# Wireless control handle for a camera gimbal

**Who and why**
- Camera operators carry a gimbal in a ring of arms and handles. They need to pan, tilt, focus and record without letting go.
- The handle forms one side of the ring, or works alone on a bracket.

**Controls**
- Thumb: a joystick with at least 15° of tilt each way that survives a hard push, and three keys. The record key is told apart by feel.
- Index finger: endless focus control that keeps its setting, and a choice of two focus motors.
- Keys work at 0.8 to 3 N.
- Small status display.

**Size and mass**
- Length with ends covered: up to 180 mm.
- Grip, where the palm closes round it: within 38 × 48 mm.
- Front to back over the controls: up to 60 mm.
- Mass with battery: up to 280 g.

**Loads and surroundings**
- One handle may carry the whole 6 kg rig.
- Accessories load each side with up to 120 N along the handle.
- Outdoor use up to 40 °C, with knocks.

**Power and radio**
- 24 hours on a standard rechargeable battery, charged outside the handle.
- Battery change without tools, opening at under 10 N.
- Also runs from USB-C or ring power (13 to 17 V), and passes 2 A from end to end.
- Flat metal on a free end must not short it.
- Radio range: 80 m.

**Must fit**
- Ring arms: M28 × 1.5 collar reaching 7 mm. Two pins need holes of 3 mm, 3 mm deep, 21 mm apart. Sprung power pins sit on the axis and 5.75 mm off it, and reach 1 mm below the end face.
- Mounting facing forwards or backwards only.
- Accessories on both sides: camera clamps for the STANAG 4694 dovetail (21.2 mm wide, without a recoil lug), 1/4-20 screws, and M4 screws 20 mm apart.

**Business**
- 3,000 a year.
- Factory cost up to €120, with tooling spread over three years.
- We are a small maker of camera supports. Assembly is by hand, and no mould may have more than one side slide.

**Design reasoning**

Heights (z) run from the foot of the capped handle; y runs to the rear from its axis.

## What the brief means in forces and energy

- A 6 kg rig weighs 59 N. We design for 70 N at either end, along the handle or sideways.
- For the side mounts we take 150 N against the 120 N asked.
- The electronics should draw about 0.15 W, so 24 hours take 3.6 Wh.

## Decisions

**1. An 18650 cell.** A 14500 cell holds about 0.8 Ah × 3.6 V = 2.9 Wh, or 19 hours, which is too little. An 18650 of 2.5 Ah holds 9 Wh, or 60 hours; we rate it at 40, for cold and aged cells. Crews can buy it anywhere.

**2. Cell below, controls above.** With the cell behind the joystick the handle would be shorter. But the focus wheel also belongs behind the joystick, and 18.4 mm of cell would stretch the span over the controls from 53 to about 71 mm. The limit is 60. So the cell's cradle runs from z = 18.5 to 104.4, the wheel from 113 to 119.5, and the rear board from 125 to 146. The joystick sits at 122, so thumb and index finger work at nearly the same height.

**3. A hollow aluminium body.** The cradle is 21.5 mm wide and needs a room of 23. Walls of 5 mm, which take the end screws, make the grip 33 mm wide.
- A solid bar of this section weighs 1,119 mm² × 134 mm × 2.7 g/cm³ = 405 g, and a cutter would have to hollow it 134 mm deep.
- Moulded shells would need two large tools and still need metal ends and a tie between them.
- A 6061-T6 extrusion brings the room, a front channel and a 3 mm web between them. We mill the openings and seats.

The weakest section lies near z = 101, where door, pod opening and web window meet and the door's rebates notch the walls. We count only 4.7 × 11.7 mm of each side wall. With the top held and 70 N sideways at the bottom thread, 99 mm away, the stress is 6,930 Nmm / (2 × 4.7 × 11.7² / 6) ≈ 32 MPa. The alloy yields at about 276. Even doubled at the notches, the stress stays under the fatigue strength of about 97.

**4. Separate threaded ends.** The room reaches 17.5 mm behind the axis, past the 14 mm radius of the M28 thread, so the thread can't be cut on the extrusion. Two turned ends carry it. Four screws hold each: M2 at the top, two M2 and two M2.5 at the bottom. Two opposite pin holes allow just the two positions asked for.

**5. Sunk contacts.** A centre spot and a ring lie 0.5 mm below the insulator's face. Flat metal can't bridge them, and the arm's pins still reach them. Both ends plug into the main board, where a 2.5 A resettable fuse joins them. At 40 °C such a fuse holds only about 2.1 A, so its size must be checked.

**6. Rails fixed from inside.** The outer face of each rail is taken by its three threads, so two M3 hexagon screws come from inside the body. Two 3 mm dowels take the load along the handle: 150 N / (2 × 7.1 mm²) = 11 MPa, and soft steel shears at over 200.

**7. A plastic pod for the radio.** Aluminium would screen the aerial. The PC-ABS pod carries it on its left wall, about 5 mm in front of the body.

**8. A bought joystick module.** A mechanism of our own would need several more tools, against the cost target. The module tilts 23°, but our cap lands on the pod's bezel at 17°, so the pod stops the tilt and not the module. The module's pivot still carries a sideways push, and a push straight down.

**9. A magnet reads the focus wheel.** An ordinary potentiometer has end stops. The 26 mm knurled wheel runs on two 683 bearings, and its shaft carries a ring magnet beside a sensor. A felt washer, squeezed by 0.6 mm, gives drag. The wheel clears the body by 0.46 mm.

**10. A cover on a hook and a rocking catch.** A screwed door needs a tool. Here a fingertip presses a ledge down 2.5 mm and a 1.5 mm catch lets go. The spring gives 8.6 N at a lever of 4.9 mm and the ledge has 12.2 mm, so it takes 3.5 N, rising to 4.7 N, plus friction. The pin lies only 0.5 to 2 mm below the line of a pull on the cover, so such a pull has little leverage on the catch.

## Making 3,000 a year

- **Body and rails:** sawn from extrusions, milled, tapped, anodised. Each needs one constant section and openings that a cutter reaches from outside.
- **Ends, wheel, shaft, spacer, centre contacts, camera key:** turned from bar. The ends are then milled, and need a thread relief.
- **Pod, rear housing, cover, cradle, keys and other plastics:** injection moulded, with draft and one slide at most.
- **Pads, end caps, port flap:** compression moulded in rubber or silicone.
- **Ring contacts and cell terminals:** stamped and bent from brass.
- **Window, liner, felt, foam:** cut from sheet with steel-rule dies.
- **Springs:** coiled from wire. **Boards:** etched, placed and reflowed. Sensor, fuse and radio aren't in the model yet.
- **Bought:** joystick, switches, display, aerial, USB socket, bearings, magnet, cell, pins, clip, washers and 24 screws.

## Assembly

1. Solder the joystick, switches, USB socket and the cell's two leads to the boards, and test them.
2. Fit window, display and aerial to the pod. Lay in the main board with its keys and the joystick's dome, and add the joystick cap.
3. Pass the cell's leads through the web and screw the pod to it from behind, with an insulating film under the board.
4. Press the dowels into the rails, and screw the rails on through the rear opening.
5. Build the wheel on its carrier and screw it in. Hook the rear housing, with its board, behind the carrier.
6. Solder leads to the contacts and bond the sets into the ends. Fit the release to the bottom end. Plug in and screw on both ends.
7. Solder the cell's spring and leads to the loose terminals, snap these onto the cradle and screw it in.
8. Bond the pads and the cover's foam strip, add flap and cell, close the cover, calibrate, and fit the end caps.

## Check against the brief

| Target | Verdict |
|---|---|
| Length 180 mm | met: 159 |
| Grip 38 × 48 mm | met: 33.3 × 42.4 over pads and release |
| Over controls 60 mm | met: 53, or 54 with the joystick tilted |
| Mass 280 g | to be weighed; estimate 231 |
| 6 kg rig | body met, 32 MPa at 70 N; end joints in bending to be tested |
| 120 N on each side | dowels met, 11 MPa at 150 N; clamped rail to be tested |
| Joystick 15° | 17° in every direction as drawn; 15° leaves 0.2 mm over the bezel, so the tolerances must be added up |
| Hard push on the joystick | to be tested |
| Keys 0.8 to 3 N | met by nominal switch ratings: 1.8 N; record key 1 and 2.4 N, whose tolerance the supplier must confirm |
| Endless focus, keeps its setting | endless: met; drag to be tested |
| Two focus motors | met: two-position selector |
| 24 hours | to be tested; rated 40 |
| Opening under 10 N, no tools | no tools: met; force to be tested: 4.7 N from the spring, plus friction |
| Record key told by feel | to be tested; metal beside plastic |
| Status display | met: 0.49 inch OLED |
| USB-C and ring supply, 2 A through the handle, 40 °C, knocks | to be tested |
| No short on flat metal | met: contacts 0.5 mm deep |
| Range 80 m | to be tested |
| Ring, clamp and screw interfaces | met: M28 × 1.5 on a boss 7 mm long, thread relief included; 3 mm holes 21 apart; contact ring 9 to 14 across; dovetail 21.2; 1/4-20; M4 20 apart |
| One slide per mould | met: one each for rear housing, wheel carrier and release, none elsewhere |
| €120 | not costed: parts, labour and tools over 9,000 handles are still to be summed; the extrusion, the bought joystick and the turned record key serve it |

Trade-offs and open points:
- Nothing is watertight, so rain needs a cover. We must ask whether outdoor use includes rain; if so, stick, keys, wheel and port need seals.
- The end screws' heads cut slots through the M28 thread.
- The 1/4-20 thread is 7 mm deep, and a longer screw bottoms on the body and strains the rail's screws. Which lengths crews use is to be asked.
- On a nearly empty cell the logic supply may sag to about 2.9 V. Display and radio must be shown to run on that, or the main board needs a step-up converter.
- USB runs the handle but doesn't charge the cell.

design.py (build123d, millimetres) builds the pieces and their assembly, and ends with product, the parts list, where each made piece names the folder of its shop programs. Its other words: bodies: what moves as one, the first standing still; joins: how the copies of a body hold; joints: a tree, each at 0 in the pose drawn; after: joints that move first; holds_by: the pair that keeps a setting, or hand, or load; loose: taken away before the rest moves; flexible: thin and springy; stops: copies that meet at the end of a range; springs: their two ends; cables: drawn only; order: each copy with the way it comes from, and how far; show: about six seconds of the product at work; stands: false if it is held, hung or bolted down; flexes: a piece that bends as the hinge; yearly: how many are made in a year; spec: the ratings, loads, sizes and flows of such a product; turn: leaves its place by turning. Part 1 of 2:

FILE: design.py
"""Wireless control handle for a camera gimbal. The joystick side is the front (-y); pieces that share the handle's section have their origin at the foot of its axis."""
from functools import cache
from math import cos, radians, sin, sqrt, tan

from build123d import *


# The handle: two half rounds with a flat between them
RADIUS, FLAT = 16.5, 8
CAP_H, FLANGE_T, BODY_L = 9.5, 3, 134
BODY_Z0 = CAP_H + FLANGE_T
BODY_Z1 = BODY_Z0 + BODY_L
TOP_Z = BODY_Z1 + FLANGE_T
SEAM_Y = 10.5  # pod and rear housing sit on the body this far from the axis
WALL, GAP, DRAFT = 1.5, 0.2, 0.6  # of mouldings
RIB_GRIP, RIB_R, GLUE, RETAINER = 0.2, 0.3, 0.1, 0.02  # crush ribs' interference and radius; play for glue and for retaining compound

# Body extrusion: a main room and a front channel with a web between them
ROOM_X, ROOM_Y, ROOM_R, WEB_T, CHANNEL_R = 11.5, 17.5, 9.5, 3, 13
WEB_Y = WEB_T - SEAM_Y
WEB_WINDOWS = [(22, 106.5, 119.5), (14, 98.5, 112), (20, 127.5, 139), (14, 127.5, 152)]  # width, from, to: for the board's parts and plugs
POCKET_R = 2.5
PAD_Y, PAD_Z0, PAD_Z1, POD_Z0, PAD_R, PAD_DEPTH, PAD_PROUD = -4.5, 18.5, 96.7, 97.1, 5, 1.5, 0.15
BAY_Y, BAY_Z0, BAY_Z1, BAY_R = 2.7, 18, 108, 6
REBATE_W, REBATE_L, REBATE_DEPTH = 29.3, 77, 1.5  # in the bay's walls, for the cover's lips
SEAT_W, SEAT_L, SEAT_R, SEAT_Y, SEAT_PLAY = 23.4, 18, 5.5, 3, 0.03  # the room is skimmed to size where the bottom end sits
SCOOP_X, SCOOP_Y, SCOOP_Z = 21.5, 3.4, (29.5, 47.5)  # centre line of the finger scoops, which have the bay's radius
COVE_R, COVE_Z, COVE_ANGLE = 21.4, 113.2, 56  # centre line of the cove under the wheel
SLOT_X, SLOT_Y, SLOT_Z0, SLOT_Z1 = 14, 2.5, 112.2, 120.3  # room for the wheel
SIDE_SCREW_Y, SIDE_SCREW_Z, SIDE_BORE_D, SIDE_BORE_DEPTH = 3.5, 15.8, 4.8, 2.6
M2_CLEAR, M25_CLEAR, M3_CLEAR, TAPPING_CLEAR, TAPPING_PILOT, BOSS_D = 2.4, 2.9, 3.4, 2, 1.4, 3.8
DOWEL_GRIP, DOWEL_PLAY = 0.01, 0.03  # of reamed holes

# Ends: M28 x 1.5-6g for the collar of a ring arm or adapter, with two holes for its pins
THREAD_D, THREAD_PITCH, THREAD_L, RELIEF_D, RELIEF_W, THREAD_CHAMFER = 28, 1.5, 7, 25.8, 2.5, 1
PIN_X, PIN_D, PIN_DEPTH = 10.5, 3, 3
END_SCREWS = [(x, y) for x in (-13.5, 13.5) for y in (-4.5, 4.5)]
BOTTOM_SCREWS = [(x, y) for x, y in END_SCREWS if y < 0]  # the side screws take the place of the rear pair
END_SLOT_D, END_BORE_DEPTH, END_TAP, END_DRILL = 4.2, 2.1, 4.8, 5.5
HOUSING_SCREWS, HOUSING_BORE_D, HOUSING_BORE_DEPTH = [(-3.5, 15.5), (3.5, 15.5)], 3.5, 1.5
RECESS_R, TOP_SPIGOT_H, SPIGOT_PLAY = 14.6, 1.5, 0.15  # the play covers the extrusion's tolerance
INSULATOR_D, INSULATOR_H, WIRE_BORE_D = 16, 3.5, 10
CONTACT_SINK = 0.5  # below the insulator's ribs, so that flat metal bridges nothing
SPOT_D, SPOT_T, TAIL_D, TAIL_L = 3.6, 1.2, 2, 6.5
RING_D, RING_BORE, RING_T, RING_TAG_X, RING_TAG_W, RING_TAG_HOLE = 14, 9, 0.5, 4.3, 2, 0.8
CAP_TAPER, CAP_FLAT_X, CAP_DROP, CAP_EDGE, CAP_BEAD, CAP_STRETCH = 2.5, 11, 2.2, 1.5, 1.2, 0.8

# NATO rail, with the dovetail of STANAG 4694: 21.2 wide, 45 degree flanks, 19 wide where they are 2.74 apart
RAIL_Z, RAIL_L, RAIL_W, RAIL_T, RAIL_SINK = 133, 26, 21.2, 7, 1
RAIL_BEVEL, RAIL_LAND, RAIL_FOOT_W, RAIL_END_W, RAIL_END_ANGLE, RAIL_PLAY = 2.5, 0.55, 17.6, 6.4, 36, 0.2
RAIL_X = RADIUS - RAIL_SINK
RAIL_M4_PITCH, RAIL_NOTCH_W, RAIL_NOTCH_DEPTH, QUARTER_INCH = 20, 5.6, 0.8, 6.35
RAIL_KEY_Y, RAIL_KEY_W, RAIL_KEY_DEPTH = 6.4, 5.2, 2
RAIL_SCREWS, RAIL_TAP, RAIL_DRILL = [(3, -5.5), (3, 5.5)], 4.8, 5.8  # hexagon heads inside, for a spanner through the rear opening
RAIL_PINS, RAIL_PIN_D, RAIL_PIN_L, RAIL_PIN_PILOT = [(-4.5, -5.5), (-4.5, 5.5)], 3, 6, 2.8  # dowels that take the twist

# Pod
FACE_Y, FACE_W, FACE_Z0, FACE_Z1, FACE_R, FACE_T, FACE_EDGE = -24, 28, 100, 145.8, (8, 6.5), 2, 0.7
POD_FLARE_X, POD_FLARE_Z, POD_BLEND, POD_SIDE = 0.8, 1.2, 2.7, 1.2
WINDOW_W, WINDOW_H, WINDOW_R, WINDOW_T, WINDOW_Z = 20, 11.5, 2.5, 1, 138
VIEW_W, VIEW_H, VIEW_Z = 12, 7.4, 139.3
DISPLAY_W, DISPLAY_H, DISPLAY_T, DISPLAY_Z = 14.5, 11.6, 1.5, 138.3
AERIAL_L, AERIAL_W, AERIAL_T, AERIAL_Y, AERIAL_Z = 20, 6, 0.2, -18.7, 128  # on the pod's left wall, far from the aluminium
STICK_Z, BEZEL_D, BEZEL_BORE, BEZEL_H = 122, 15.8, 13.8, 0.9
KEYS = [(-9.1, 111.3), (0, 106), (9.1, 111.3)]  # trigger, mode, camera
KEY_D, KEY_PROUD, KEY_FLANGE_D, KEY_FLANGE_T, KEY_STEM_D, KEY_PLAY, KEY_CHAMFER, SOCKET_DEPTH = 6.4, 1.3, 7.3, 1, 4.5, 0.2, 0.3, 1.5
KEY_FLOAT = 0.4  # between flange and housing, so that no tolerance holds a switch down
POD_SCREWS = [(x, z) for x in (-9.4, 9.4) for z in (103.2, 142)]

# Joystick; heights from its pivot
STICK_W, STICK_H, PIVOT_H, STICK_D, STEM_H, STICK_SWING = 14, 6.8, 5, 3, 7.5, 23  # the module
STICK_PIN_X, STICK_PIN_PITCH, STICK_LEG_HOLE = 7.7, 2.5, 1
STICK_LEGS = [(x, y) for x in (-6.2, 6.2) for y in (-6.5, 6.5)]  # its frame is soldered through the board
STICK_TILT = 17  # here the cap lands on the bezel, before the module's own stop
DOME_R, DOME_WALL, DOME_RIM, NECK_D, NECK_Z0, NECK_Z1 = 9.6, 1.2, 4.6, 5.2, 4.5, 9.9
THUMB_D, THUMB_H, THUMB_UNDER, THUMB_DISH_D, THUMB_DISH, THUMB_NOTCH, STUD_PITCH = 10.6, 3.7, 1.3, 7.4, 0.5, 2.8, 0.95

# Boards and switches
BOARD_T, BOARD_W, BOARD_R, BOARD_Z1 = 1, 24.6, 1, 146
MAIN_Z0, REAR_Z0 = 98.5, 125.4
LINER_W, LINER_T = 26, 0.2
MAIN_Y, REAR_Y = -SEAM_Y - LINER_T - BOARD_T, SEAM_Y + BOARD_T  # the boards' outer faces
SWITCH_W, SWITCH_BODY_H, SWITCH_H, PLUNGER_D, KEY_TRAVEL, CAMERA_TRAVEL = 4.5, 3, 7, 2.5, 0.25, 0.5
SLIDE_L, SLIDE_W, SLIDE_H, LEVER, SLIDE_TRAVEL, SLIDE_PITCH, SLIDE_HOLE = 8.5, 3.7, 3.5, (1.5, 2, 3), 2, 2.5, 0.9
CELL_PADS, RING_PLUGS = [(-5.4, 100.8), (-1.8, 100.8)], [(-3.2, 139.3), (3.6, 103.4)]  # plus, minus; top, bottom
LINK_MAIN_Z, LINK_REAR_Z, DISPLAY_PLUG, RADIO_Z = 133, 132.3, (8.7, 135), 137.4

# Rear housing, x as seen from behind
HOUSING_Z0 = SLOT_Z1 + GAP
MENU_Z, MENU_W, MENU_H, MENU_PROUD, MENU_FLANGE_T = 129.5, 8, 5, 0.8, 0.8
SELECTOR, SELECTOR_W, SELECTOR_L, SELECTOR_PLAY = (7.4, 130), 3.4, 4.4, 0.5
PORT_Z, PORT_W, PORT_H, PORT_R, USB_H, TETHER_X, TETHER_D, FLAP_T, FLAP_SQUEEZE = 138, 13, 7.1, 2.4, 7.5, 9.5, 1.6, 0.7, 0.2
REAR_SCREWS = [(-7.6, 129), (8.4, 143.3)]

# Focus wheel
WHEEL_Y, WHEEL_D, WHEEL_Z0, WHEEL_H, WHEEL_FLOOR, WHEEL_CUP_D, WHEEL_BORE, WHEEL_CHAMFER = 9.5, 26, 113, 6.5, 2.3, 15, 4, 0.8
BEARING_BORE, BEARING_D, BEARING_W, BEARING_RACE = 3, 7, 3, 4.3
BEARING_Z = (2.6, 6.3)  # from the wheel's underside, like all on the shaft
CARRIER_Z = BEARING_Z[1] + BEARING_W
SPACER_D, SPACER_BORE, SPACER_T = 4.2, 3.1, 0.3
CLIP_Z = CARRIER_Z + SPACER_T
CLIP_GROOVE_D, CLIP_GROOVE_W, SHAFT_L, MAGNET_D, MAGNET_H, SHAFT_GRIP = 2.3, 0.7, 11.8, 6, 1.5, 0.03
CARRIER_W, CARRIER_T, CARRIER_BOSS_D, CARRIER_FOOT_T, CARRIER_FOOT_Z = 17.4, 2, 10.4, 2.5, 127.4
CARRIER_SCREWS, CARRIER_PEGS, PEG_D, PEG_HOLE = [(-6, 125), (6, 125)], [(-7, 121.8), (7, 121.8)], 1.9, 2
CARRIER_RIB_PITCH, CARRIER_RIB_T, CARRIER_RIB_H, CARRIER_RIB_L = 3, 1.2, 4, 13
POST_X, POST_Y, POST_PLAY, POST_LAP = 9.6, 14.4, 0.3, 1.2
FELT_D, FELT_BORE, FELT_T, FELT_SQUEEZE, FELT_SEAT_D = 17, 10.8, 3, 0.6, 18  # soft wool felt, 0.18 g/cm3; only its rim bears
FELT_Z = CARRIER_Z - CARRIER_T - FELT_T

# Battery bay
CELL_Y, CELL_D, CELL_L, CRADLE_BORE, CRADLE_WALL = 6.3, 18.4, 65, 18.7, 1.4
CRADLE_Z0, CRADLE_TOP_Y, CRADLE_END_W, CRADLE_FEET, CRADLE_FOOT_W = 21, 12.5, 16, [(0, 27), (0, 94)], 10
CRADLE_SCREWS, WELL_D, WELL_FLOOR, WASHER_T = [(0, 42), (0, 78)], 5.4, 1.5, 0.3
TERMINAL_T, TERMINAL_W, TERMINAL_Y, TERMINAL_LEG, TERMINAL_JAW, TERMINAL_GAP = 0.4, 9, 11, 12, 8, WALL - 0.1
TAG_W, TAG_HOLE, TAG_KNEE, TAG_L, TAG_ANGLE = 3.4, 1.2, 9, 3.6, 30
PIP_D, PIP_H = 3.4, 0.8  # reaches the cap of a flat-top cell; at the other end it centres the spring
BARB_W, BARB_L, BARB_H, BARB_HOLE, BUTTRESS_H, BUTTRESS_Y, BUTTRESS_PITCH = 1.4, 1.6, 0.4, 2.4, 2.5, -1, 12.4
CELL_SPRING = dict(wire=0.7, outer=7.5, active_coils=4, free_length=15.2, fitted_length=11.4)  # leaves room for a cell 70 long
TERMINAL_Z = (WALL + TERMINAL_GAP) / 2  # from the cradle's end to the back of the plate
CELL_Z = CRADLE_Z0 + TERMINAL_Z + TERMINAL_T + CELL_SPRING["fitted_length"]
CRADLE_Z1 = CELL_Z + CELL_L + PIP_H + TERMINAL_T + TERMINAL_Z
COVER_GAP, COVER_T, COVER_RIM, COVER_EDGE, COVER_RECESS = 0.2, 2.2, 1.5, 0.4, 0.8
COVER_BEVEL, COVER_PIVOT_Y, COVER_SWING = 2, 13.5, 6.5  # its ends are bevelled so that it can tilt on its hook
COVER_RIBS, HOOK_W, HOOK_LAP, LIP_T, LIP_PLAY, LIP_LEAD = [(0, 52), (0, 88)], 13, 1.5, 1, 0.15, 8
TAB_W, TAB_T, TAB_Y, TAB_Z, TAB_REACH, RAMP, LAND = 8, 1.2, 18.7, 16.3, 4.2, 30, 0.4
FOAM_W, FOAM_L, FOAM_T, FOAM_Z = 8, 10, 4, 43  # steadies the cell, and throws the cover off its catch

# Release: a rocker whose pin lies level with the catch, so that a pull on the cover doesn't open it
RELEASE_W, RELEASE_PLAY, RELEASE_SWING, RELEASE_FLOOR, RELEASE_WAIST, CATCH_LAP, LEDGE = 10, 0.2, 12, 10.3, 13.2, 1.5, 1.2
AXLE_Y, AXLE_Z, AXLE_D, AXLE_L, AXLE_BORE, HUB_R = 9.5, 15.8, 2.5, 20, 2.6, 2.6
LEG_Y, LEG_Z, LEG_W, LEG_T, POCKET_Y, POCKET_Z = 11, 8.5, 6, 2, 6, 8  # its leg stops it in a deeper part of the pocket
NOTCH_W = RELEASE_W + 2 * (RELEASE_PLAY + SPIGOT_PLAY)
RELEASE_SPRING_Y = 14.4
RELEASE_SPRING = dict(wire=0.5, outer=4, active_coils=4.5, free_length=8.4, fitted_length=AXLE_Z - RELEASE_FLOOR)

UP = (Align.CENTER, Align.CENTER, Align.MIN)
DOWN = (Align.CENTER, Align.CENTER, Align.MAX)
LEAN = tan(radians(DRAFT))
BACK_Y = FLAT / 2 + RADIUS
BAY_Z = (BAY_Z0 + BAY_Z1) / 2
SLOPE = tan(radians(RAMP))


def front(y):
    """The plane at y that faces the front."""
    return Plane.XZ.offset(-y)


def rear(y):
    """The plane at y that faces the rear."""
    return Plane((0, y, 0), x_dir=(-1, 0, 0), z_dir=(0, 1, 0))


def level(z):
    return Plane.XY.offset(z)


def oval(radius):
    with BuildSketch() as sketch:
        SlotCenterToCenter(FLAT, 2 * radius, rotation=90)
    return sketch.sketch


def column(radius, z0=0, z1=TOP_Z + CAP_H):
    """The handle's section at that radius, from z0 to z1."""
    with BuildPart() as part:
        with BuildSketch(level(z0)):
            add(oval(radius))
        extrude(amount=z1 - z0)
    return part.part


def panel(y0, y1, z0, z1, corner=0, lean=0):
    """A panel's outline as seen from the side, run through the handle: rounded at y0, and shorter by lean toward y1."""
    less = lean * abs(y1 - y0)
    with BuildPart() as part:
        with BuildSketch(Plane.YZ) as sketch:
            with BuildLine():
                Polyline((y0, z0), (y1, z0 + less), (y1, z1 - less), (y0, z1), close=True)
            make_face()
            if corner:
                fillet([v for v in sketch.vertices() if abs(v.X - y0) < 0.01], corner)
        extrude(amount=2 * RADIUS, both=True)
    return part.part


def on_column(shape, radius):
    """The edges that bound a shape's faces on the handle's section at that radius."""
    lies = lambda p: abs(sqrt(p.X ** 2 + max(abs(p.Y) - FLAT / 2, 0) ** 2) - radius) < 0.01
    edges = [e for f in shape.faces() if all(lies(e @ 0.4) for e in f.edges()) for e in f.edges()]
    return [e for e in edges if edges.count(e) == 1]


def room(play=0):
    with BuildSketch() as sketch:
        with Locations((0, (WEB_Y + ROOM_Y) / 2)):
            Rectangle(2 * (ROOM_X - play), ROOM_Y - WEB_Y - 2 * play)
        fillet(sketch.vertices().group_by(Axis.Y)[-1], ROOM_R - play)
        fillet(sketch.vertices().group_by(Axis.Y)[0], 0.5)
    return sketch.sketch


def ribbed(d):
    """A socket's section, with three crush ribs that grip a stem of that diameter."""
    with BuildSketch() as sketch:
        Circle((d + GLUE) / 2)
        with PolarLocations((d - RIB_GRIP) / 2 + RIB_R, 3):
            Circle(RIB_R, mode=Mode.SUBTRACT)
    return sketch.sketch


def body_section():
    with BuildSketch() as channel:
        add(oval(CHANNEL_R))
        split(bisect_by=front(-SEAM_Y))
        fillet(channel.vertices().group_by(Axis.Y)[-1], 1)
    with BuildSketch() as section:
        add(oval(RADIUS))
        add([room(), channel.sketch], mode=Mode.SUBTRACT)
    return section.sketch


def rail_outline(width, more=0):
    """The rail seen from its face, cut to that width."""
    x, y, end = width / 2 + more, RAIL_L / 2 + more, RAIL_END_W / 2 + more * tan(radians(RAIL_END_ANGLE / 2))
    side = y - (x - end) * tan(radians(RAIL_END_ANGLE))
    return [(x, side), (end, y), (-end, y), (-x, side), (-x, -side), (-end, -y), (end, -y), (x, -side)]


def rail_plane(side):
    return Plane((side * RAIL_X, 0, RAIL_Z), x_dir=(0, 1, 0), z_dir=(side, 0, 0))


def rail_seat():
    """The pocket that locates a rail; it runs out at the top of the body."""
    with BuildSketch() as sketch:
        Polygon(*rail_outline(RAIL_FOOT_W, RAIL_PLAY), align=None)
        fillet(sketch.vertices(), 1.5)
        with Locations((0, RAIL_L / 2)):
            Rectangle(RAIL_END_W + 2, 4)
    return sketch.sketch


def end_seat(play=0):
    with BuildSketch() as sketch:
        with Locations((0, SEAT_Y)):
            RectangleRounded(SEAT_W - 2 * play, SEAT_L - 2 * play, SEAT_R - play)
    return sketch.sketch


def rebate(play=0):
    with BuildSketch() as sketch:
        with Locations((0, BAY_Z)):
            RectangleRounded(REBATE_W - 2 * play, REBATE_L - 2 * play, POCKET_R - play)
    return sketch.sketch


def release_outline(y0, y1=BACK_Y + 4, play=0):
    with BuildSketch() as sketch:
        with Locations((0, (y0 + y1) / 2)):
            RectangleRounded(RELEASE_W + 2 * play, y1 - y0, 1.6)
    return sketch.sketch


@cache
def pad_bed():
    with BuildPart() as bed:
        add(panel(PAD_Y, -2 * RADIUS, PAD_Z0, PAD_Z1, PAD_R))
        add(column(RADIUS - PAD_DEPTH), mode=Mode.SUBTRACT)
        fillet(on_column(bed.part, RADIUS - PAD_DEPTH), PAD_DEPTH)
    return bed.part


def make_body():
    with BuildPart() as body:
        with BuildSketch(level(BODY_Z0)):
            add(body_section())
        extrude(amount=BODY_L)
        # openings for pod, rear housing and battery cover; the pad's bed
        add([panel(-SEAM_Y, -30, POD_Z0, TOP_Z), panel(SEAM_Y, 30, SLOT_Z0, TOP_Z), panel(BAY_Y, 30, BAY_Z0, BAY_Z1, BAY_R)], mode=Mode.SUBTRACT)
        add(pad_bed(), mode=Mode.SUBTRACT)
        with BuildSketch(rear(SLOT_Y)):
            with Locations((0, (SLOT_Z0 + SLOT_Z1) / 2)):
                RectangleRounded(2 * SLOT_X, SLOT_Z1 - SLOT_Z0, POCKET_R)
        extrude(amount=RADIUS, mode=Mode.SUBTRACT)
        extrude(front(BAY_Y) * rebate(), REBATE_DEPTH, mode=Mode.SUBTRACT)
        extrude(level(BODY_Z0) * end_seat(), BAY_Z0 + GAP - BODY_Z0, mode=Mode.SUBTRACT)
        with BuildSketch(rear(AXLE_Y)):  # notch for the release
            with Locations((0, BAY_Z0)):
                Rectangle(NOTCH_W, 2 * BAY_Z0)
        extrude(amount=RADIUS, mode=Mode.SUBTRACT)
        # finger scoops, and the cove under the wheel
        for x in (-SCOOP_X, SCOOP_X):
            with BuildSketch(front(SCOOP_Y)):
                with Locations((x, sum(SCOOP_Z) / 2)):
                    SlotCenterToCenter(SCOOP_Z[1] - SCOOP_Z[0], 2 * BAY_R, rotation=90)
                split(bisect_by=Plane.YZ.offset(x), keep=Keep.TOP if x > 0 else Keep.BOTTOM)
            revolve(axis=Axis((x, SCOOP_Y, 0), (0, 0, 1)), mode=Mode.SUBTRACT)
        cove = Plane((0, FLAT / 2, COVE_Z)).rotated((0, 0, 90 - COVE_ANGLE))
        with BuildSketch(cove * Plane.XZ.location):
            with Locations((COVE_R, 0)):
                Circle(BAY_R)
        revolve(axis=Axis(cove.origin, (0, 0, 1)), revolution_arc=2 * COVE_ANGLE, mode=Mode.SUBTRACT)
        with Locations(cove), PolarLocations(COVE_R, 2, 0, 2 * COVE_ANGLE, endpoint=True):
            Sphere(BAY_R, mode=Mode.SUBTRACT)
        # windows and holes in the web
        with BuildSketch(front(WEB_Y)):
            for width, z0, z1 in WEB_WINDOWS:
                with Locations((0, (z0 + z1) / 2)):
                    RectangleRounded(width, z1 - z0, POCKET_R)
            with Locations(*POD_SCREWS):
                Circle(TAPPING_CLEAR / 2)
            with Locations(*CARRIER_PEGS):
                Circle(PEG_HOLE / 2)
            with Locations(*CARRIER_SCREWS, *CRADLE_SCREWS):
                Circle(2 / 2)  # M2
        extrude(amount=WEB_T, mode=Mode.SUBTRACT)
        for side in (1, -1):
            with BuildSketch(Plane.YZ.offset(side * RAIL_X)), Locations((0, RAIL_Z)):
                add(rail_seat())
            extrude(amount=side * RAIL_SINK, mode=Mode.SUBTRACT)
            for places, d in ((RAIL_SCREWS, M3_CLEAR), (RAIL_PINS, RAIL_PIN_D + DOWEL_PLAY)):
                with Locations(rail_plane(side)), Locations(*places):
                    Hole(d / 2, RADIUS - ROOM_X)
            with Locations(Plane((side * RADIUS, SIDE_SCREW_Y, SIDE_SCREW_Z), z_dir=(side, 0, 0))):
                CounterBoreHole(M25_CLEAR / 2, SIDE_BORE_D / 2, SIDE_BORE_DEPTH, RADIUS - ROOM_X + 1)
        for face, screws in ((level(BODY_Z1), END_SCREWS), (level(BODY_Z0).rotated((0, 180, 0)), BOTTOM_SCREWS)):
            with Locations(face), Locations(*screws):
                CounterBoreHole(1.6 / 2, 2 / 2, END_TAP, END_DRILL)  # M2
    return body.part

def end_profile():
    """Half section of an end's threaded boss, which stands on z = 0."""
    r = THREAD_D / 2
    return [(RELIEF_D / 2, 0), (RELIEF_D / 2, RELIEF_W), (r, RELIEF_W), (r, THREAD_L - THREAD_CHAMFER), (r - THREAD_CHAMFER, THREAD_L)]


def threaded_end(flange, spigot, spigot_h, screws):
    with BuildPart() as end:
        with BuildSketch(Plane.XZ):
            Polygon((0, 0), *end_profile(), (0, THREAD_L), align=None)
        revolve(axis=Axis.Z)
        extrude(flange, -FLANGE_T)
        extrude(Pos(0, 0, -FLANGE_T) * spigot, -spigot_h)
        with Locations(level(THREAD_L)):
            CounterBoreHole(WIRE_BORE_D / 2, INSULATOR_D / 2, INSULATOR_H)
            with Locations((-PIN_X, 0), (PIN_X, 0)):
                Hole(PIN_D / 2, PIN_DEPTH)
            with Locations(*screws):
                CounterBoreHole(M2_CLEAR / 2, END_SLOT_D / 2, THREAD_L + END_BORE_DEPTH)
    return end.part


def top_flange():
    """Set back at front and rear, where pod and rear housing wrap round it."""
    with BuildSketch() as sketch:
        add(oval(RADIUS))
        Rectangle(3 * RADIUS, 2 * SEAM_Y - GAP, mode=Mode.INTERSECT)
        add(oval(RECESS_R))
    return sketch.sketch


def top_spigot():
    with BuildSketch() as sketch:
        RectangleRounded(2 * (ROOM_X - SPIGOT_PLAY), 2 * (-WEB_Y - SPIGOT_PLAY), 1)
    return sketch.sketch


def make_top_end():
    with BuildPart() as end:
        add(threaded_end(top_flange(), top_spigot(), TOP_SPIGOT_H, END_SCREWS))
        with Locations(*HOUSING_SCREWS):
            CounterBoreHole(TAPPING_CLEAR / 2, HOUSING_BORE_D / 2, HOUSING_BORE_DEPTH)
    return end.part


def bottom_spigot():
    with BuildSketch() as sketch:
        add([room(SPIGOT_PLAY), end_seat(SEAT_PLAY)])
    return sketch.sketch


def make_bottom_end():
    """Built thread up, like the top end."""
    with BuildPart() as end:
        add(threaded_end(oval(RADIUS), bottom_spigot(), BAY_Z0 - BODY_Z0, BOTTOM_SCREWS))
        for floor, y in ((RELEASE_FLOOR, BACK_Y + 4), (POCKET_Z, LEG_Y)):
            with BuildSketch(level(CAP_H - floor)):
                add(release_outline(POCKET_Y, y, RELEASE_PLAY))
            extrude(amount=-BAY_Z0, mode=Mode.SUBTRACT)
        with Locations(Plane.YZ):
            with Locations((SIDE_SCREW_Y, CAP_H - SIDE_SCREW_Z)):
                Hole(2.5 / 2)  # M2.5
            with Locations((AXLE_Y, CAP_H - AXLE_Z)):
                Hole((AXLE_D + DOWEL_PLAY) / 2)
    return end.part


def make_end_cap():
    side, top = RADIUS + 1, CAP_H - CAP_DROP * (RADIUS + 1 - CAP_FLAT_X) / (RADIUS - CAP_FLAT_X)
    with BuildPart() as cap:
        with BuildSketch(level(CAP_BEAD)):
            add(oval(RADIUS))
        extrude(amount=CAP_H, taper=CAP_TAPER)
        with BuildSketch(Plane.XZ) as roof:
            Polygon((-side, 0), (side, 0), (side, top), (CAP_FLAT_X, CAP_H), (-CAP_FLAT_X, CAP_H), (-side, top), align=None)
            fillet(roof.vertices().group_by(Axis.Y)[-1], 5)
        extrude(amount=2 * RADIUS, both=True, mode=Mode.INTERSECT)
        crown = [e for f in cap.faces() if f.normal_at().Z > 0.5 for e in f.edges()]
        fillet([e for e in crown if crown.count(e) == 1], CAP_EDGE)
        with BuildSketch():
            add(oval(RADIUS + 0.1))
        extrude(amount=CAP_BEAD)
        fillet(cap.faces().sort_by(Axis.Z)[0].edges(), 0.6)
        with BuildSketch(Plane.XZ):
            r, h = (THREAD_D - CAP_STRETCH) / 2, THREAD_L + 0.1
            Polygon((0, 0), (r, 0), (r, h - 0.8), (r - 0.8, h), (0, h), align=None)
        revolve(axis=Axis.Z, mode=Mode.SUBTRACT)
    return cap.part


def make_insulator():
    with BuildPart() as insulator:
        Cylinder((INSULATOR_D - GLUE) / 2, INSULATOR_H, align=DOWN)
        with BuildSketch():
            Circle((RING_D + GLUE) / 2)
            Circle((RING_BORE - GLUE) / 2, mode=Mode.SUBTRACT)
        extrude(amount=-CONTACT_SINK - RING_T, mode=Mode.SUBTRACT)
        CounterBoreHole((TAIL_D + GLUE) / 2, (SPOT_D + GLUE) / 2, CONTACT_SINK + SPOT_T)
        with Locations((RING_BORE / 2 + GLUE, 0)):  # slot for the ring's tag
            Box(3 * RING_T, RING_TAG_W + 2 * GAP, INSULATOR_H, align=(Align.MAX, Align.CENTER, Align.MAX), mode=Mode.SUBTRACT)
    return insulator.part


def make_ring_contact():
    """A solder tag is bent down from its bore."""
    t, x = RING_T, RING_TAG_X - 1.5 * RING_T
    with BuildPart() as ring:
        Cylinder(RING_D / 2, t, align=DOWN)
        Hole(RING_BORE / 2)
        with BuildSketch(Plane.XZ):
            with BuildLine():
                FilletPolyline((RING_BORE / 2 + t, -t / 2), (x, -t / 2), (x, -TAIL_L), radius=1.5 * t)
            trace(line_width=t)
        extrude(amount=RING_TAG_W / 2, both=True)
        with Locations(Plane.YZ.offset(x)), Locations((0, RING_TAG_W / 2 - TAIL_L)):
            Hole(RING_TAG_HOLE / 2, t)
    return ring.part


def make_centre_contact():
    with BuildPart() as contact:
        Cylinder(SPOT_D / 2, SPOT_T, align=DOWN)
        Cylinder(TAIL_D / 2, TAIL_L, align=DOWN)
        chamfer(contact.edges().sort_by(Axis.Z)[0], 0.2)
    return contact.part


def rail_section():
    w, foot, land = RAIL_W / 2, RAIL_FOOT_W / 2, RAIL_T - RAIL_BEVEL - RAIL_LAND
    half = [(foot, 0), (foot, RAIL_SINK), (w - land + RAIL_SINK, RAIL_SINK), (w, land), (w, land + RAIL_LAND), (w - RAIL_BEVEL, RAIL_T)]
    return half + [(-x, z) for x, z in reversed(half)]


def make_rail():
    with BuildPart() as rail:
        with BuildSketch(Plane.XZ):
            Polygon(*rail_section(), align=None)
        extrude(amount=RAIL_L, both=True)
        with BuildSketch():
            Polygon(*rail_outline(RAIL_W + 2), align=None)
        extrude(amount=RAIL_T, mode=Mode.INTERSECT)
        with BuildSketch(level(RAIL_T)):  # seats at the M4 threads, open to the ends
            with GridLocations(0, RAIL_M4_PITCH + RAIL_NOTCH_W, 1, 2):
                SlotCenterToCenter(RAIL_NOTCH_W, RAIL_NOTCH_W, rotation=90)
        extrude(amount=-RAIL_NOTCH_DEPTH, mode=Mode.SUBTRACT)
        with BuildSketch(level(RAIL_T)):  # notch for a clamp's safety key
            with Locations((RAIL_KEY_Y, 0)):
                RectangleRounded(RAIL_W, RAIL_KEY_W, 1.5, align=(Align.MIN, Align.CENTER))
        extrude(amount=-RAIL_KEY_DEPTH, mode=Mode.SUBTRACT)
        Hole(QUARTER_INCH / 2)  # 1/4-20 UNC
        with GridLocations(0, RAIL_M4_PITCH, 1, 2):
            Hole(4 / 2)  # M4
        with Locations(Plane.YX), Locations(*[(y, x) for x, y in RAIL_SCREWS]):
            CounterBoreHole(2.5 / 2, 3 / 2, RAIL_TAP, RAIL_DRILL)  # M3
        with Locations(Plane.YX), Locations(*[(y, x) for x, y in RAIL_PINS]):
            CounterBoreHole(RAIL_PIN_PILOT / 2, (RAIL_PIN_D - DOWEL_GRIP) / 2, RAIL_PIN_L / 2 + 0.5, RAIL_PIN_L / 2 + 1.5)
    return rail.part


def pod_block(side=0, ends=0, face=0):
    """The pod's raised part, which flares from its face to the seam, less its walls."""
    with BuildPart() as block:
        for y in (FACE_Y + face, -SEAM_Y + 3):
            flare = (y - FACE_Y) / (-SEAM_Y - FACE_Y)
            with BuildSketch(front(y)) as outline:
                with Locations((0, (FACE_Z0 + FACE_Z1) / 2)):
                    Rectangle(FACE_W + 2 * (POD_FLARE_X * flare - side), FACE_Z1 - FACE_Z0 + 2 * (POD_FLARE_Z * flare - ends))
                for end, radius in zip((0, -1), FACE_R):
                    fillet(outline.vertices().group_by(Axis.Y)[end], radius - side)
        loft(ruled=True)
    return block.part


def pod_room(into=0):
    """The pod's inside, or what reaches so far into its walls."""
    with BuildPart() as inside:
        add([pod_block(POD_SIDE - into, WALL - into, FACE_T - into), column(RADIUS - WALL + into)])
        with Locations(front(MAIN_Y - PIVOT_H)), Locations((0, STICK_Z)):
            Sphere(DOME_R + 0.3 + into)
    return inside.part


def make_pod():
    with BuildPart() as bosses:  # each runs into its corner
        with BuildSketch(front(MAIN_Y)):
            for x, z in POD_SCREWS:
                SlotCenterPoint((x * 1.1, z + (1 if z > STICK_Z else -1)), (x, z), BOSS_D)
        extrude(amount=MAIN_Y - FACE_Y, taper=-DRAFT)
        add(pod_room(0.5), mode=Mode.INTERSECT)
    with BuildPart() as pod:
        add([column(RADIUS), pod_block()])
        fillet([e for e in on_column(pod.part, RADIUS) if POD_Z0 < (e @ 0.5).Z < TOP_Z], POD_BLEND)
        fillet(pod.faces().sort_by(Axis.Y)[0].edges(), FACE_EDGE)
        add(panel(-SEAM_Y, -30, POD_Z0 + GAP, TOP_Z, lean=LEAN), mode=Mode.INTERSECT)
        with BuildSketch(front(FACE_Y)), Locations((0, STICK_Z)):
            Circle(BEZEL_D / 2)
        extrude(amount=BEZEL_H, taper=8)
        add(pod_room(), mode=Mode.SUBTRACT)
        add(bosses.part)
        with BuildSketch(front(MAIN_Y)), Locations(*POD_SCREWS):
            Circle(TAPPING_PILOT / 2)
        extrude(amount=10.2, taper=DRAFT, mode=Mode.SUBTRACT)
        with BuildSketch(front(FACE_Y)), Locations((0, WINDOW_Z)):
            RectangleRounded(WINDOW_W + 2 * GAP, WINDOW_H + 2 * GAP, WINDOW_R)
        extrude(amount=-WINDOW_T - 0.1, mode=Mode.SUBTRACT)
        with BuildSketch(front(FACE_Y + FACE_T)):
            with Locations((0, VIEW_Z)):
                RectangleRounded(VIEW_W, VIEW_H, 1)
            with Locations((0, STICK_Z)):
                Circle(BEZEL_BORE / 2)
            with Locations(*KEYS):
                Circle(KEY_D / 2 + KEY_PLAY)
        extrude(amount=FACE_T + BEZEL_H, mode=Mode.SUBTRACT)
    return pod.part


def make_window():
    with BuildPart() as window:
        with BuildSketch():
            RectangleRounded(WINDOW_W, WINDOW_H, WINDOW_R)
        extrude(amount=WINDOW_T)
    return window.part


def key_profile(draft=0):
    """Half section of a front key from its stem's end up to its rim; z = 0 is the top of the switch's plunger."""
    face = MAIN_Y - FACE_Y - SWITCH_H
    seat = face - FACE_T - KEY_FLOAT
    return [(KEY_STEM_D / 2 - draft, -SOCKET_DEPTH), (KEY_STEM_D / 2, seat - KEY_FLANGE_T), (KEY_FLANGE_D / 2, seat - KEY_FLANGE_T),
            (KEY_FLANGE_D / 2, seat), (KEY_D / 2, seat), (KEY_D / 2 - draft, face + KEY_PROUD)]


def key_blank(draft, socket):
    with BuildPart() as key:
        with BuildSketch(Plane.XZ):
            Polygon((0, -SOCKET_DEPTH), *key_profile(draft), (0, key_profile()[-1][1]), align=None)
        revolve(axis=Axis.Z)
        extrude(socket, -SOCKET_DEPTH, mode=Mode.SUBTRACT)
    return key.part


def make_key():
    with BuildPart() as key:
        add(key_blank(0.05, ribbed(PLUNGER_D)))
        fillet(key.edges().sort_by(Axis.Z)[-1], 0.5)
        Cone(0.9, 0.8, 5, align=UP, mode=Mode.SUBTRACT)  # cored out
    return key.part


def make_camera_key():
    socket = Circle((PLUNGER_D + GLUE) / 2)
    with BuildPart() as key:
        add(key_blank(0, socket))
        chamfer(key.edges().sort_by(Axis.Z)[-1], KEY_CHAMFER)
    return key.part


def make_joystick_dome():
    with BuildPart() as dome:
        Sphere(DOME_R)
        Sphere(DOME_R - DOME_WALL, mode=Mode.SUBTRACT)
        split(bisect_by=level(DOME_RIM))
        with BuildSketch(level(DOME_R - 1)):
            Circle(NECK_D / 2)
        extrude(amount=NECK_Z1 - DOME_R + 1, taper=DRAFT)
        with BuildSketch(Plane.YX.offset(1 - DOME_R)):
            Circle(NECK_D / 2)
        extrude(amount=DOME_R - 1 - NECK_Z0, taper=DRAFT)
        extrude(ribbed(STICK_D), NECK_Z1, mode=Mode.SUBTRACT)
    return dome.part


def make_joystick_cap():
    r, dish, tilt = THUMB_D / 2, THUMB_H - THUMB_DISH, radians(STICK_TILT)
    heel = (NECK_Z1 * cos(tilt) - (MAIN_Y - PIVOT_H - FACE_Y + BEZEL_H)) / sin(tilt)  # the edge that lands on the bezel
    with BuildPart() as cap:
        with BuildSketch(Plane.XZ):
            Polygon((0, 0), (heel, 0), (r, THUMB_UNDER), (r - 0.1, THUMB_H - 0.3), (r - 0.4, THUMB_H), (THUMB_DISH_D / 2 + 0.2, THUMB_H), (THUMB_DISH_D / 2, dish), (0, dish), align=None)
        revolve(axis=Axis.Z)
        with Locations(level(dish)), PolarLocations(r, 4, 45):
            Box(r, THUMB_NOTCH, THUMB_DISH, align=UP, mode=Mode.SUBTRACT)
        with BuildSketch(level(dish)):
            with Locations([p for p in GridLocations(STUD_PITCH, STUD_PITCH, 8, 8).local_locations if p.position.length < THUMB_DISH_D / 2 - 0.3]):
                Circle(0.36)
        extrude(amount=0.3, taper=30)
        Cylinder((STICK_D - RIB_GRIP - GLUE) / 2, NECK_Z1 - STEM_H - 2 * GAP, align=DOWN)  # peg
    return cap.part


def board(z0, holes):
    with BuildPart() as part:
        with BuildSketch():
            with Locations((0, (z0 + BOARD_Z1) / 2)):
                RectangleRounded(BOARD_W, BOARD_Z1 - z0, BOARD_R)
            with Locations(*holes):
                Circle(TAPPING_CLEAR / 2, mode=Mode.SUBTRACT)
        extrude(amount=BOARD_T)
    return part.part


def make_main_board():
    with BuildPart() as part:
        add(board(MAIN_Z0, POD_SCREWS))
        with Locations((0, STICK_Z)), Locations(*STICK_LEGS):
            Hole(STICK_LEG_HOLE / 2)
    return part.part


def liner_outline():
    """Covers the web, and leaves its windows free."""
    (wide, z0, z1), (narrow, _, _), (upper, z2, z3), _ = WEB_WINDOWS
    half = [(wide / 2, z1), (wide / 2, z0), (narrow / 2, z0), (narrow / 2, MAIN_Z0), (LINER_W / 2, MAIN_Z0), (LINER_W / 2, BOARD_Z1), (narrow / 2, BOARD_Z1),
            (narrow / 2, z3), (upper / 2, z3), (upper / 2, z2)]
    return half + [(-x, z) for x, z in reversed(half)]


def make_board_liner():
    """Keeps the main board's copper off the aluminium."""
    with BuildPart() as liner:
        with BuildSketch() as sketch:
            Polygon(*liner_outline(), align=None)
            fillet(sketch.vertices(), BOARD_R)
            with Locations(*POD_SCREWS):
                Circle(M2_CLEAR / 2, mode=Mode.SUBTRACT)
        extrude(amount=LINER_T)
    return liner.part


def make_rear_board():
    with BuildPart() as part:
        add(board(REAR_Z0, REAR_SCREWS))
        with Locations(SELECTOR), GridLocations(0, SLIDE_PITCH, 1, 3):
            Hole(SLIDE_HOLE / 2)
    return part.part


def make_rear_housing():
    with BuildPart() as inner:
        with BuildSketch(rear(REAR_Y)), Locations(*REAR_SCREWS):  # bosses for the board
            Circle(BOSS_D / 2)
        extrude(amount=10, taper=-DRAFT)
        with BuildSketch(rear(HOUSING_SCREWS[0][1] - BOSS_D / 2)):  # lugs for the screws from the top end
            with Locations(*[(x, BODY_Z1 - 2) for x, _ in HOUSING_SCREWS]):
                Rectangle(BOSS_D, 5)
        extrude(amount=10, taper=-DRAFT)
        add(column(RADIUS - 1, z1=BODY_Z1), mode=Mode.INTERSECT)
    with BuildPart() as housing:
        add(panel(SEAM_Y, 30, HOUSING_Z0, TOP_Z, lean=LEAN))
        add(column(RADIUS), mode=Mode.INTERSECT)
        add(column(RADIUS - WALL), mode=Mode.SUBTRACT)
        add(inner.part)
        with Locations(rear(REAR_Y)), Locations(*REAR_SCREWS):
            Hole(TAPPING_PILOT / 2, 4.6)
        with Locations(level(BODY_Z1)), Locations(*HOUSING_SCREWS):
            Hole(TAPPING_PILOT / 2, 4)
        with BuildSketch(rear(REAR_Y + 2)):
            with Locations((0, MENU_Z)):
                RectangleRounded(MENU_W + 2 * KEY_PLAY, MENU_H + 2 * KEY_PLAY, 1.5)
            with Locations(SELECTOR):
                RectangleRounded(SELECTOR_W + 2 * SELECTOR_PLAY, SELECTOR_L + SLIDE_TRAVEL + 2 * SELECTOR_PLAY, 0.8)
            with Locations((0, PORT_Z)):
                RectangleRounded(PORT_W, PORT_H, PORT_R)  # takes a USB-C plug's overmould, 12.35 x 6.5
            with Locations((TETHER_X, PORT_Z)):
                Circle(TETHER_D / 2)
        extrude(amount=10, mode=Mode.SUBTRACT)
    return housing.part


def make_menu_key():
    """z = 0 is the top of the switch's plunger."""
    flange = MENU_FLANGE_T - SOCKET_DEPTH
    with BuildPart() as key:
        with BuildSketch(level(flange)):
            RectangleRounded(MENU_W + 1.4, MENU_H + 1.2, 1.5)
        extrude(amount=-MENU_FLANGE_T)
        with BuildSketch(level(flange)):
            RectangleRounded(MENU_W, MENU_H, 1.4)
        extrude(amount=BACK_Y + MENU_PROUD - REAR_Y - SWITCH_H - flange, taper=DRAFT)
        fillet(key.faces().sort_by(Axis.Z)[-1].edges(), 0.5)
        extrude(ribbed(PLUNGER_D), -SOCKET_DEPTH, mode=Mode.SUBTRACT)
    return key.part


def make_selector():
    """z = 0 is the top of the switch's lever."""
    with BuildPart() as knob:
        with BuildSketch(level(-2.5)):
            Rectangle(SELECTOR_W, SELECTOR_L)
        extrude(amount=4.5, taper=DRAFT)
        fillet([e for e in knob.edges() if abs((e % 0).Z) > 0.9], 0.6)
        with Locations(level(2)), GridLocations(0, 1.3, 1, 3):
            Box(SELECTOR_W - 1, 0.6, 0.3, align=UP)
        with BuildSketch():
            Rectangle(LEVER[0] + GLUE, LEVER[1] + GLUE)
            with GridLocations(LEVER[0] - RIB_GRIP + 2 * RIB_R, LEVER[1] / 2, 2, 2):  # crush ribs
                Circle(RIB_R, mode=Mode.SUBTRACT)
        extrude(amount=-2.5, mode=Mode.SUBTRACT)
    return knob.part

def make_port_flap():
    root = FLAT / 2 + sqrt((RADIUS - WALL) ** 2 - (TETHER_X + 1.1) ** 2)
    with BuildPart() as flap:
        with BuildSketch(rear(SEAM_Y)), Locations((1.9, PORT_Z)):
            RectangleRounded(PORT_W + 5.2, PORT_H + 1, PORT_R)
        extrude(amount=RADIUS)
        add(column(RADIUS), mode=Mode.SUBTRACT)
        with BuildSketch(rear(REAR_Y + USB_H - 1.3)), Locations((0, PORT_Z)):
            RectangleRounded(PORT_W + 2 * FLAP_SQUEEZE, PORT_H + 2 * FLAP_SQUEEZE, PORT_R + FLAP_SQUEEZE)
        extrude(amount=RADIUS)
        with Locations(rear(root)), Locations((TETHER_X, PORT_Z)):  # the tether's barbed peg
            Cylinder(TETHER_D / 2, RADIUS, align=UP)
            Cone(0.6, 1.1, 1.2, align=DOWN)
        add(column(RADIUS + FLAP_T), mode=Mode.INTERSECT)
        with BuildSketch(rear(REAR_Y)), Locations((0, PORT_Z)):
            SlotOverall(9.4, 3.6)
        extrude(amount=USB_H + GAP, mode=Mode.SUBTRACT)
    return flap.part


def make_wheel():
    """Knurled on its rim."""
    with BuildPart() as wheel:
        Cylinder(WHEEL_D / 2, WHEEL_H, align=UP)
        chamfer(wheel.edges().filter_by(GeomType.CIRCLE), WHEEL_CHAMFER)
        with Locations(level(WHEEL_H)):
            CounterBoreHole(WHEEL_BORE / 2, WHEEL_CUP_D / 2, WHEEL_H - WHEEL_FLOOR)
            Hole(FELT_SEAT_D / 2, WHEEL_H - FELT_Z - FELT_SQUEEZE)
    return wheel.part


def shaft_profile():
    hub, r, tip = (WHEEL_BORE + SHAFT_GRIP) / 2, (BEARING_BORE - RETAINER) / 2, (BEARING_BORE - GLUE) / 2
    return [(hub, 0), (hub, BEARING_Z[0]), (r, BEARING_Z[0]), (r, CLIP_Z), (tip, CLIP_Z + CLIP_GROOVE_W), (tip, SHAFT_L - 0.2), (tip - 0.2, SHAFT_L)]


def make_wheel_shaft():
    """Knurled where it is pressed into the wheel."""
    with BuildPart() as shaft:
        with BuildSketch(Plane.XZ):
            Polygon((0, 0), *shaft_profile(), (0, SHAFT_L), align=None)
            with Locations((CLIP_GROOVE_D / 2, CLIP_Z)):
                Rectangle(1, CLIP_GROOVE_W, align=Align.MIN, mode=Mode.SUBTRACT)  # DIN 6799 2.3
        revolve(axis=Axis.Z)
    return shaft.part


def make_spacer():
    """Keeps the clip off the bearing's outer ring."""
    return tube(SPACER_D, SPACER_BORE, SPACER_T)


def make_wheel_carrier():
    """Its origin is the middle of the wheel's underside."""
    web, under, top = WEB_Y - WHEEL_Y, CARRIER_Z - CARRIER_T, CARRIER_FOOT_Z - WHEEL_Z0
    with BuildSketch() as yoke:  # locates the rear housing's lower end sideways
        with Locations((0, REAR_Y + POST_PLAY)):
            Rectangle(2 * RADIUS, POST_Y - REAR_Y - POST_PLAY, align=(Align.CENTER, Align.MIN))
        add(oval(RADIUS - WALL - POST_PLAY), mode=Mode.INTERSECT)
    with BuildPart() as carrier:
        with BuildSketch(level(under)):
            Circle(CARRIER_W / 2)
            Rectangle(CARRIER_W, -web, align=(Align.CENTER, Align.MAX))
        extrude(amount=CARRIER_T)
        with BuildSketch(Plane.YX.offset(-under)):
            Circle(CARRIER_BOSS_D / 2)
        extrude(amount=under - BEARING_Z[0], taper=DRAFT)
        with BuildSketch(level(CARRIER_Z)), Locations((0, web)):
            Rectangle(CARRIER_W, 2 * CARRIER_FOOT_T)
        extrude(amount=top - CARRIER_Z, taper=DRAFT)
        split(bisect_by=rear(web))
        with BuildSketch(*[Plane.YZ.offset(k * CARRIER_RIB_PITCH) for k in (-1, 0, 1)]):
            Polygon((web + 1, CARRIER_Z), (web + CARRIER_RIB_L, CARRIER_Z), (web + 1, CARRIER_Z + CARRIER_RIB_H), align=None)
        extrude(amount=CARRIER_RIB_T / 2, both=True)
        extrude(Pos(0, -WHEEL_Y, under) * yoke.sketch, CARRIER_T)
        with BuildSketch(level(CARRIER_Z)):  # posts that hold the rear board's lower corners in
            add(Pos(0, -WHEEL_Y) * yoke.sketch)
            Rectangle(2 * POST_X, 2 * RADIUS, mode=Mode.SUBTRACT)
        extrude(amount=REAR_Z0 + POST_LAP - WHEEL_Z0 - CARRIER_Z, taper=DRAFT)
        Hole(BEARING_D / 2 - 0.6)
        with Locations(*[level(z) for z in BEARING_Z]):
            Cylinder((BEARING_D + GLUE) / 2, BEARING_W, align=UP, mode=Mode.SUBTRACT)
        with Locations(front(web)), Locations(*[(x, z - WHEEL_Z0) for x, z in CARRIER_SCREWS]):
            Hole(M2_CLEAR / 2, 2 * CARRIER_FOOT_T)
        with Locations(front(web)), Locations(*[(x, z - WHEEL_Z0) for x, z in CARRIER_PEGS]):  # they set the wheel square in its slot
            Cylinder(PEG_D / 2, PEG_D, align=UP)
    return carrier.part


def tube(outer, bore, length):
    with BuildPart() as part:
        Cylinder(outer / 2, length, align=UP)
        Hole(bore / 2)
    return part.part


def make_felt_washer():
    return tube(FELT_D, FELT_BORE, FELT_T)


def make_cell_spring():
    return tube(CELL_SPRING["outer"], CELL_SPRING["outer"] - 2 * CELL_SPRING["wire"], CELL_SPRING["fitted_length"])


def make_release_spring():
    return tube(RELEASE_SPRING["outer"], RELEASE_SPRING["outer"] - 2 * RELEASE_SPRING["wire"], RELEASE_SPRING["fitted_length"])


@cache
def cradle_room():
    """The cell's room, open to the rear."""
    low = CELL_Y - CRADLE_BORE / 2
    more = LEAN * (30 - CELL_Y)
    with BuildPart() as inside:
        with BuildSketch():
            with Locations((0, CELL_Y + 10)):
                SlotCenterToCenter(20, CRADLE_BORE, rotation=90)
        extrude(amount=TOP_Z)
        add(panel(30, low - 1, CRADLE_Z0 + WALL - more, CRADLE_Z1 - WALL + more, lean=LEAN), mode=Mode.INTERSECT)
    return inside.part


def make_cradle():
    middle = (CRADLE_Z0 + CRADLE_Z1) / 2
    with BuildPart() as cradle:
        with Locations((0, CELL_Y)):
            Cylinder(CRADLE_BORE / 2 + CRADLE_WALL, TOP_Z, align=UP)
        add(panel(CELL_Y, WEB_Y, CRADLE_Z0, CRADLE_Z1, lean=LEAN), mode=Mode.INTERSECT)
        with BuildSketch(rear(CELL_Y)), Locations((0, middle)):  # end walls
            Rectangle(CRADLE_END_W, CRADLE_Z1 - CRADLE_Z0)
        extrude(amount=CRADLE_TOP_Y - CELL_Y, taper=DRAFT)
        for y in (CRADLE_TOP_Y, BUTTRESS_Y):  # their buttresses
            with BuildSketch(rear(CELL_Y) if y > CELL_Y else front(CELL_Y)), Locations((0, middle)), GridLocations(BUTTRESS_PITCH, 0, 2, 1):
                Rectangle(WALL, CRADLE_Z1 - CRADLE_Z0 + 2 * BUTTRESS_H)
            extrude(amount=abs(y - CELL_Y), taper=DRAFT)
        with BuildSketch(Plane.YZ):  # barbs that the terminals snap over
            for z, way in ((CRADLE_Z0, -1), (CRADLE_Z1, 1)):
                with BuildLine():
                    Polyline((CELL_Y - BARB_L / 2, z - way * GAP), (CELL_Y - BARB_L / 2, z + way * BARB_H), (CELL_Y, z + way * BARB_H), (CELL_Y + BARB_L / 2, z - way * GAP), close=True)
                make_face()
        extrude(amount=BARB_W / 2, both=True)
        with BuildSketch(rear(WEB_Y)), Locations(*CRADLE_SCREWS):
            Circle(WELL_D / 2 + 1.2)
        extrude(amount=6, taper=-3)
        with BuildSketch(rear(WEB_Y)), Locations(*CRADLE_FEET):
            Rectangle(CRADLE_FOOT_W, 1.2)
        extrude(amount=6, taper=-DRAFT)
        add(cradle_room(), mode=Mode.SUBTRACT)
        with BuildSketch(rear(TERMINAL_Y)), Locations((0, middle)):  # seats for the terminals
            Rectangle(TERMINAL_W + GAP, TOP_Z)
        extrude(amount=RADIUS, mode=Mode.SUBTRACT)
        with BuildSketch(rear(WEB_Y + WELL_FLOOR)), Locations(*CRADLE_SCREWS):
            Circle(WELL_D / 2)
        extrude(amount=6, taper=-1, mode=Mode.SUBTRACT)
        with Locations(rear(WEB_Y)), Locations(*CRADLE_SCREWS):
            Hole(M2_CLEAR / 2, 3)
    return cradle.part


def make_terminal():
    """A hairpin that snaps onto an end wall of the cradle: the plate lies on z = 0, the bends begin at y = 0."""
    t, back, axis = TERMINAL_T, -TERMINAL_GAP - TERMINAL_T / 2, CELL_Y - TERMINAL_Y
    tag = Location((0, -TAG_KNEE, back), (TAG_ANGLE, 0, 0))  # the solder tag stands off the wall
    tip = (tag * Pos(0, -TAG_L)).position
    with BuildPart() as terminal:
        with BuildSketch(Plane.YZ):
            with BuildLine():
                FilletPolyline((-TERMINAL_LEG, t / 2), (1.5 * t, t / 2), (1.5 * t, back), (-TAG_KNEE, back), (tip.Y, tip.Z), radius=1.5 * t)
            trace(line_width=t)
        extrude(amount=TERMINAL_W / 2, both=True)
        with BuildSketch(level(-t)):
            with Locations((0, -TERMINAL_JAW)):
                Rectangle(TERMINAL_W, TERMINAL_LEG, align=(Align.CENTER, Align.MAX))
            Rectangle(TAG_W, 4 * TERMINAL_LEG, mode=Mode.SUBTRACT)
            with Locations((0, axis)):
                Circle(BARB_HOLE / 2)
        extrude(amount=tip.Z, mode=Mode.SUBTRACT)
        with Locations(tag * Pos(0, TAG_W / 2 - TAG_L)):
            Hole(TAG_HOLE / 2, t)
        for z, mode in ((t, Mode.ADD), (0, Mode.SUBTRACT)):
            with Locations((0, axis, z)):
                Cone(PIP_D / 2 + PIP_H, PIP_D / 2, PIP_H, align=UP, mode=mode)
    return terminal.part


def cover_outline(inset=0, lean=tan(radians(COVER_BEVEL))):
    return panel(BAY_Y + inset, 30, BAY_Z0 + COVER_GAP + inset, BAY_Z1 - COVER_GAP - inset, BAY_R - inset, lean)


def make_cover():
    with BuildPart() as lips:  # they lie in the body's rebates
        extrude(front(BAY_Y) * rebate(LIP_PLAY), REBATE_DEPTH - GAP, taper=LIP_LEAD)
        extrude(rear(BAY_Y) * rebate(LIP_PLAY), 8, taper=-DRAFT)
        with BuildSketch(rear(0)), Locations((0, BAY_Z)):
            Rectangle(REBATE_W - 2 * (LIP_PLAY + LIP_T), BODY_L)
        extrude(amount=RADIUS, taper=DRAFT, mode=Mode.SUBTRACT)
        add(column(RADIUS - WALL), mode=Mode.INTERSECT)
    with BuildPart() as tab:  # the release catches its plate, and rides down its two ramps as the cover shuts
        with BuildSketch(front(TAB_Y)), Locations((0, TAB_Z)):
            Rectangle(TAB_W, 5, align=(Align.CENTER, Align.MIN))
        extrude(amount=TAB_REACH, taper=DRAFT)
        with BuildSketch(rear(TAB_Y - TAB_REACH)), Locations((0, TAB_Z)):
            Rectangle(TAB_W - 2 * TAB_T, 12)
        extrude(amount=TAB_REACH - TAB_T, taper=DRAFT, mode=Mode.SUBTRACT)
        split(bisect_by=Plane((0, TAB_Y - LAND, TAB_Z), z_dir=(0, SLOPE, 1)))
    with BuildPart() as ribs:
        with BuildSketch(rear(CELL_Y + 6)), Locations(*COVER_RIBS):  # saddles over the cell
            Rectangle(12, 1)
        extrude(amount=10, taper=-DRAFT)
        with Locations((0, CELL_Y)):
            Cylinder(CRADLE_BORE / 2, TOP_Z, align=UP, mode=Mode.SUBTRACT)
        with BuildSketch(level(BAY_Z1 - 2.5)):  # the hook that goes under the body's bridge
            add(oval(RADIUS))
            with Locations((0, ROOM_Y)):
                Rectangle(HOOK_W, 10, mode=Mode.INTERSECT)
            add(room(GAP + WALL), mode=Mode.SUBTRACT)
        extrude(amount=1.7)
        add(column(RADIUS - 1.5), mode=Mode.INTERSECT)
        with BuildSketch(level(BAY_Z1 - 1.5)):
            add(room(GAP))
            add(room(GAP + WALL), mode=Mode.SUBTRACT)
            with Locations((0, ROOM_Y)):
                Rectangle(HOOK_W, 10, mode=Mode.INTERSECT)
        extrude(amount=1.5 + HOOK_LAP)
    with BuildPart() as cover:
        add(column(RADIUS))
        add(cover_outline(), mode=Mode.INTERSECT)
        fillet(on_column(cover.part, RADIUS), COVER_EDGE)
        add(column(RADIUS - COVER_T), mode=Mode.SUBTRACT)
        add(cover_outline(COVER_RIM, -LEAN) - column(RADIUS - COVER_RECESS), mode=Mode.SUBTRACT)
        add([ribs.part, lips.part, tab.part])
    return cover.part


def make_foam_strip():
    with BuildPart() as strip:
        with BuildSketch():
            RectangleRounded(FOAM_W, FOAM_L, 1)
        extrude(amount=FOAM_T)
    return strip.part
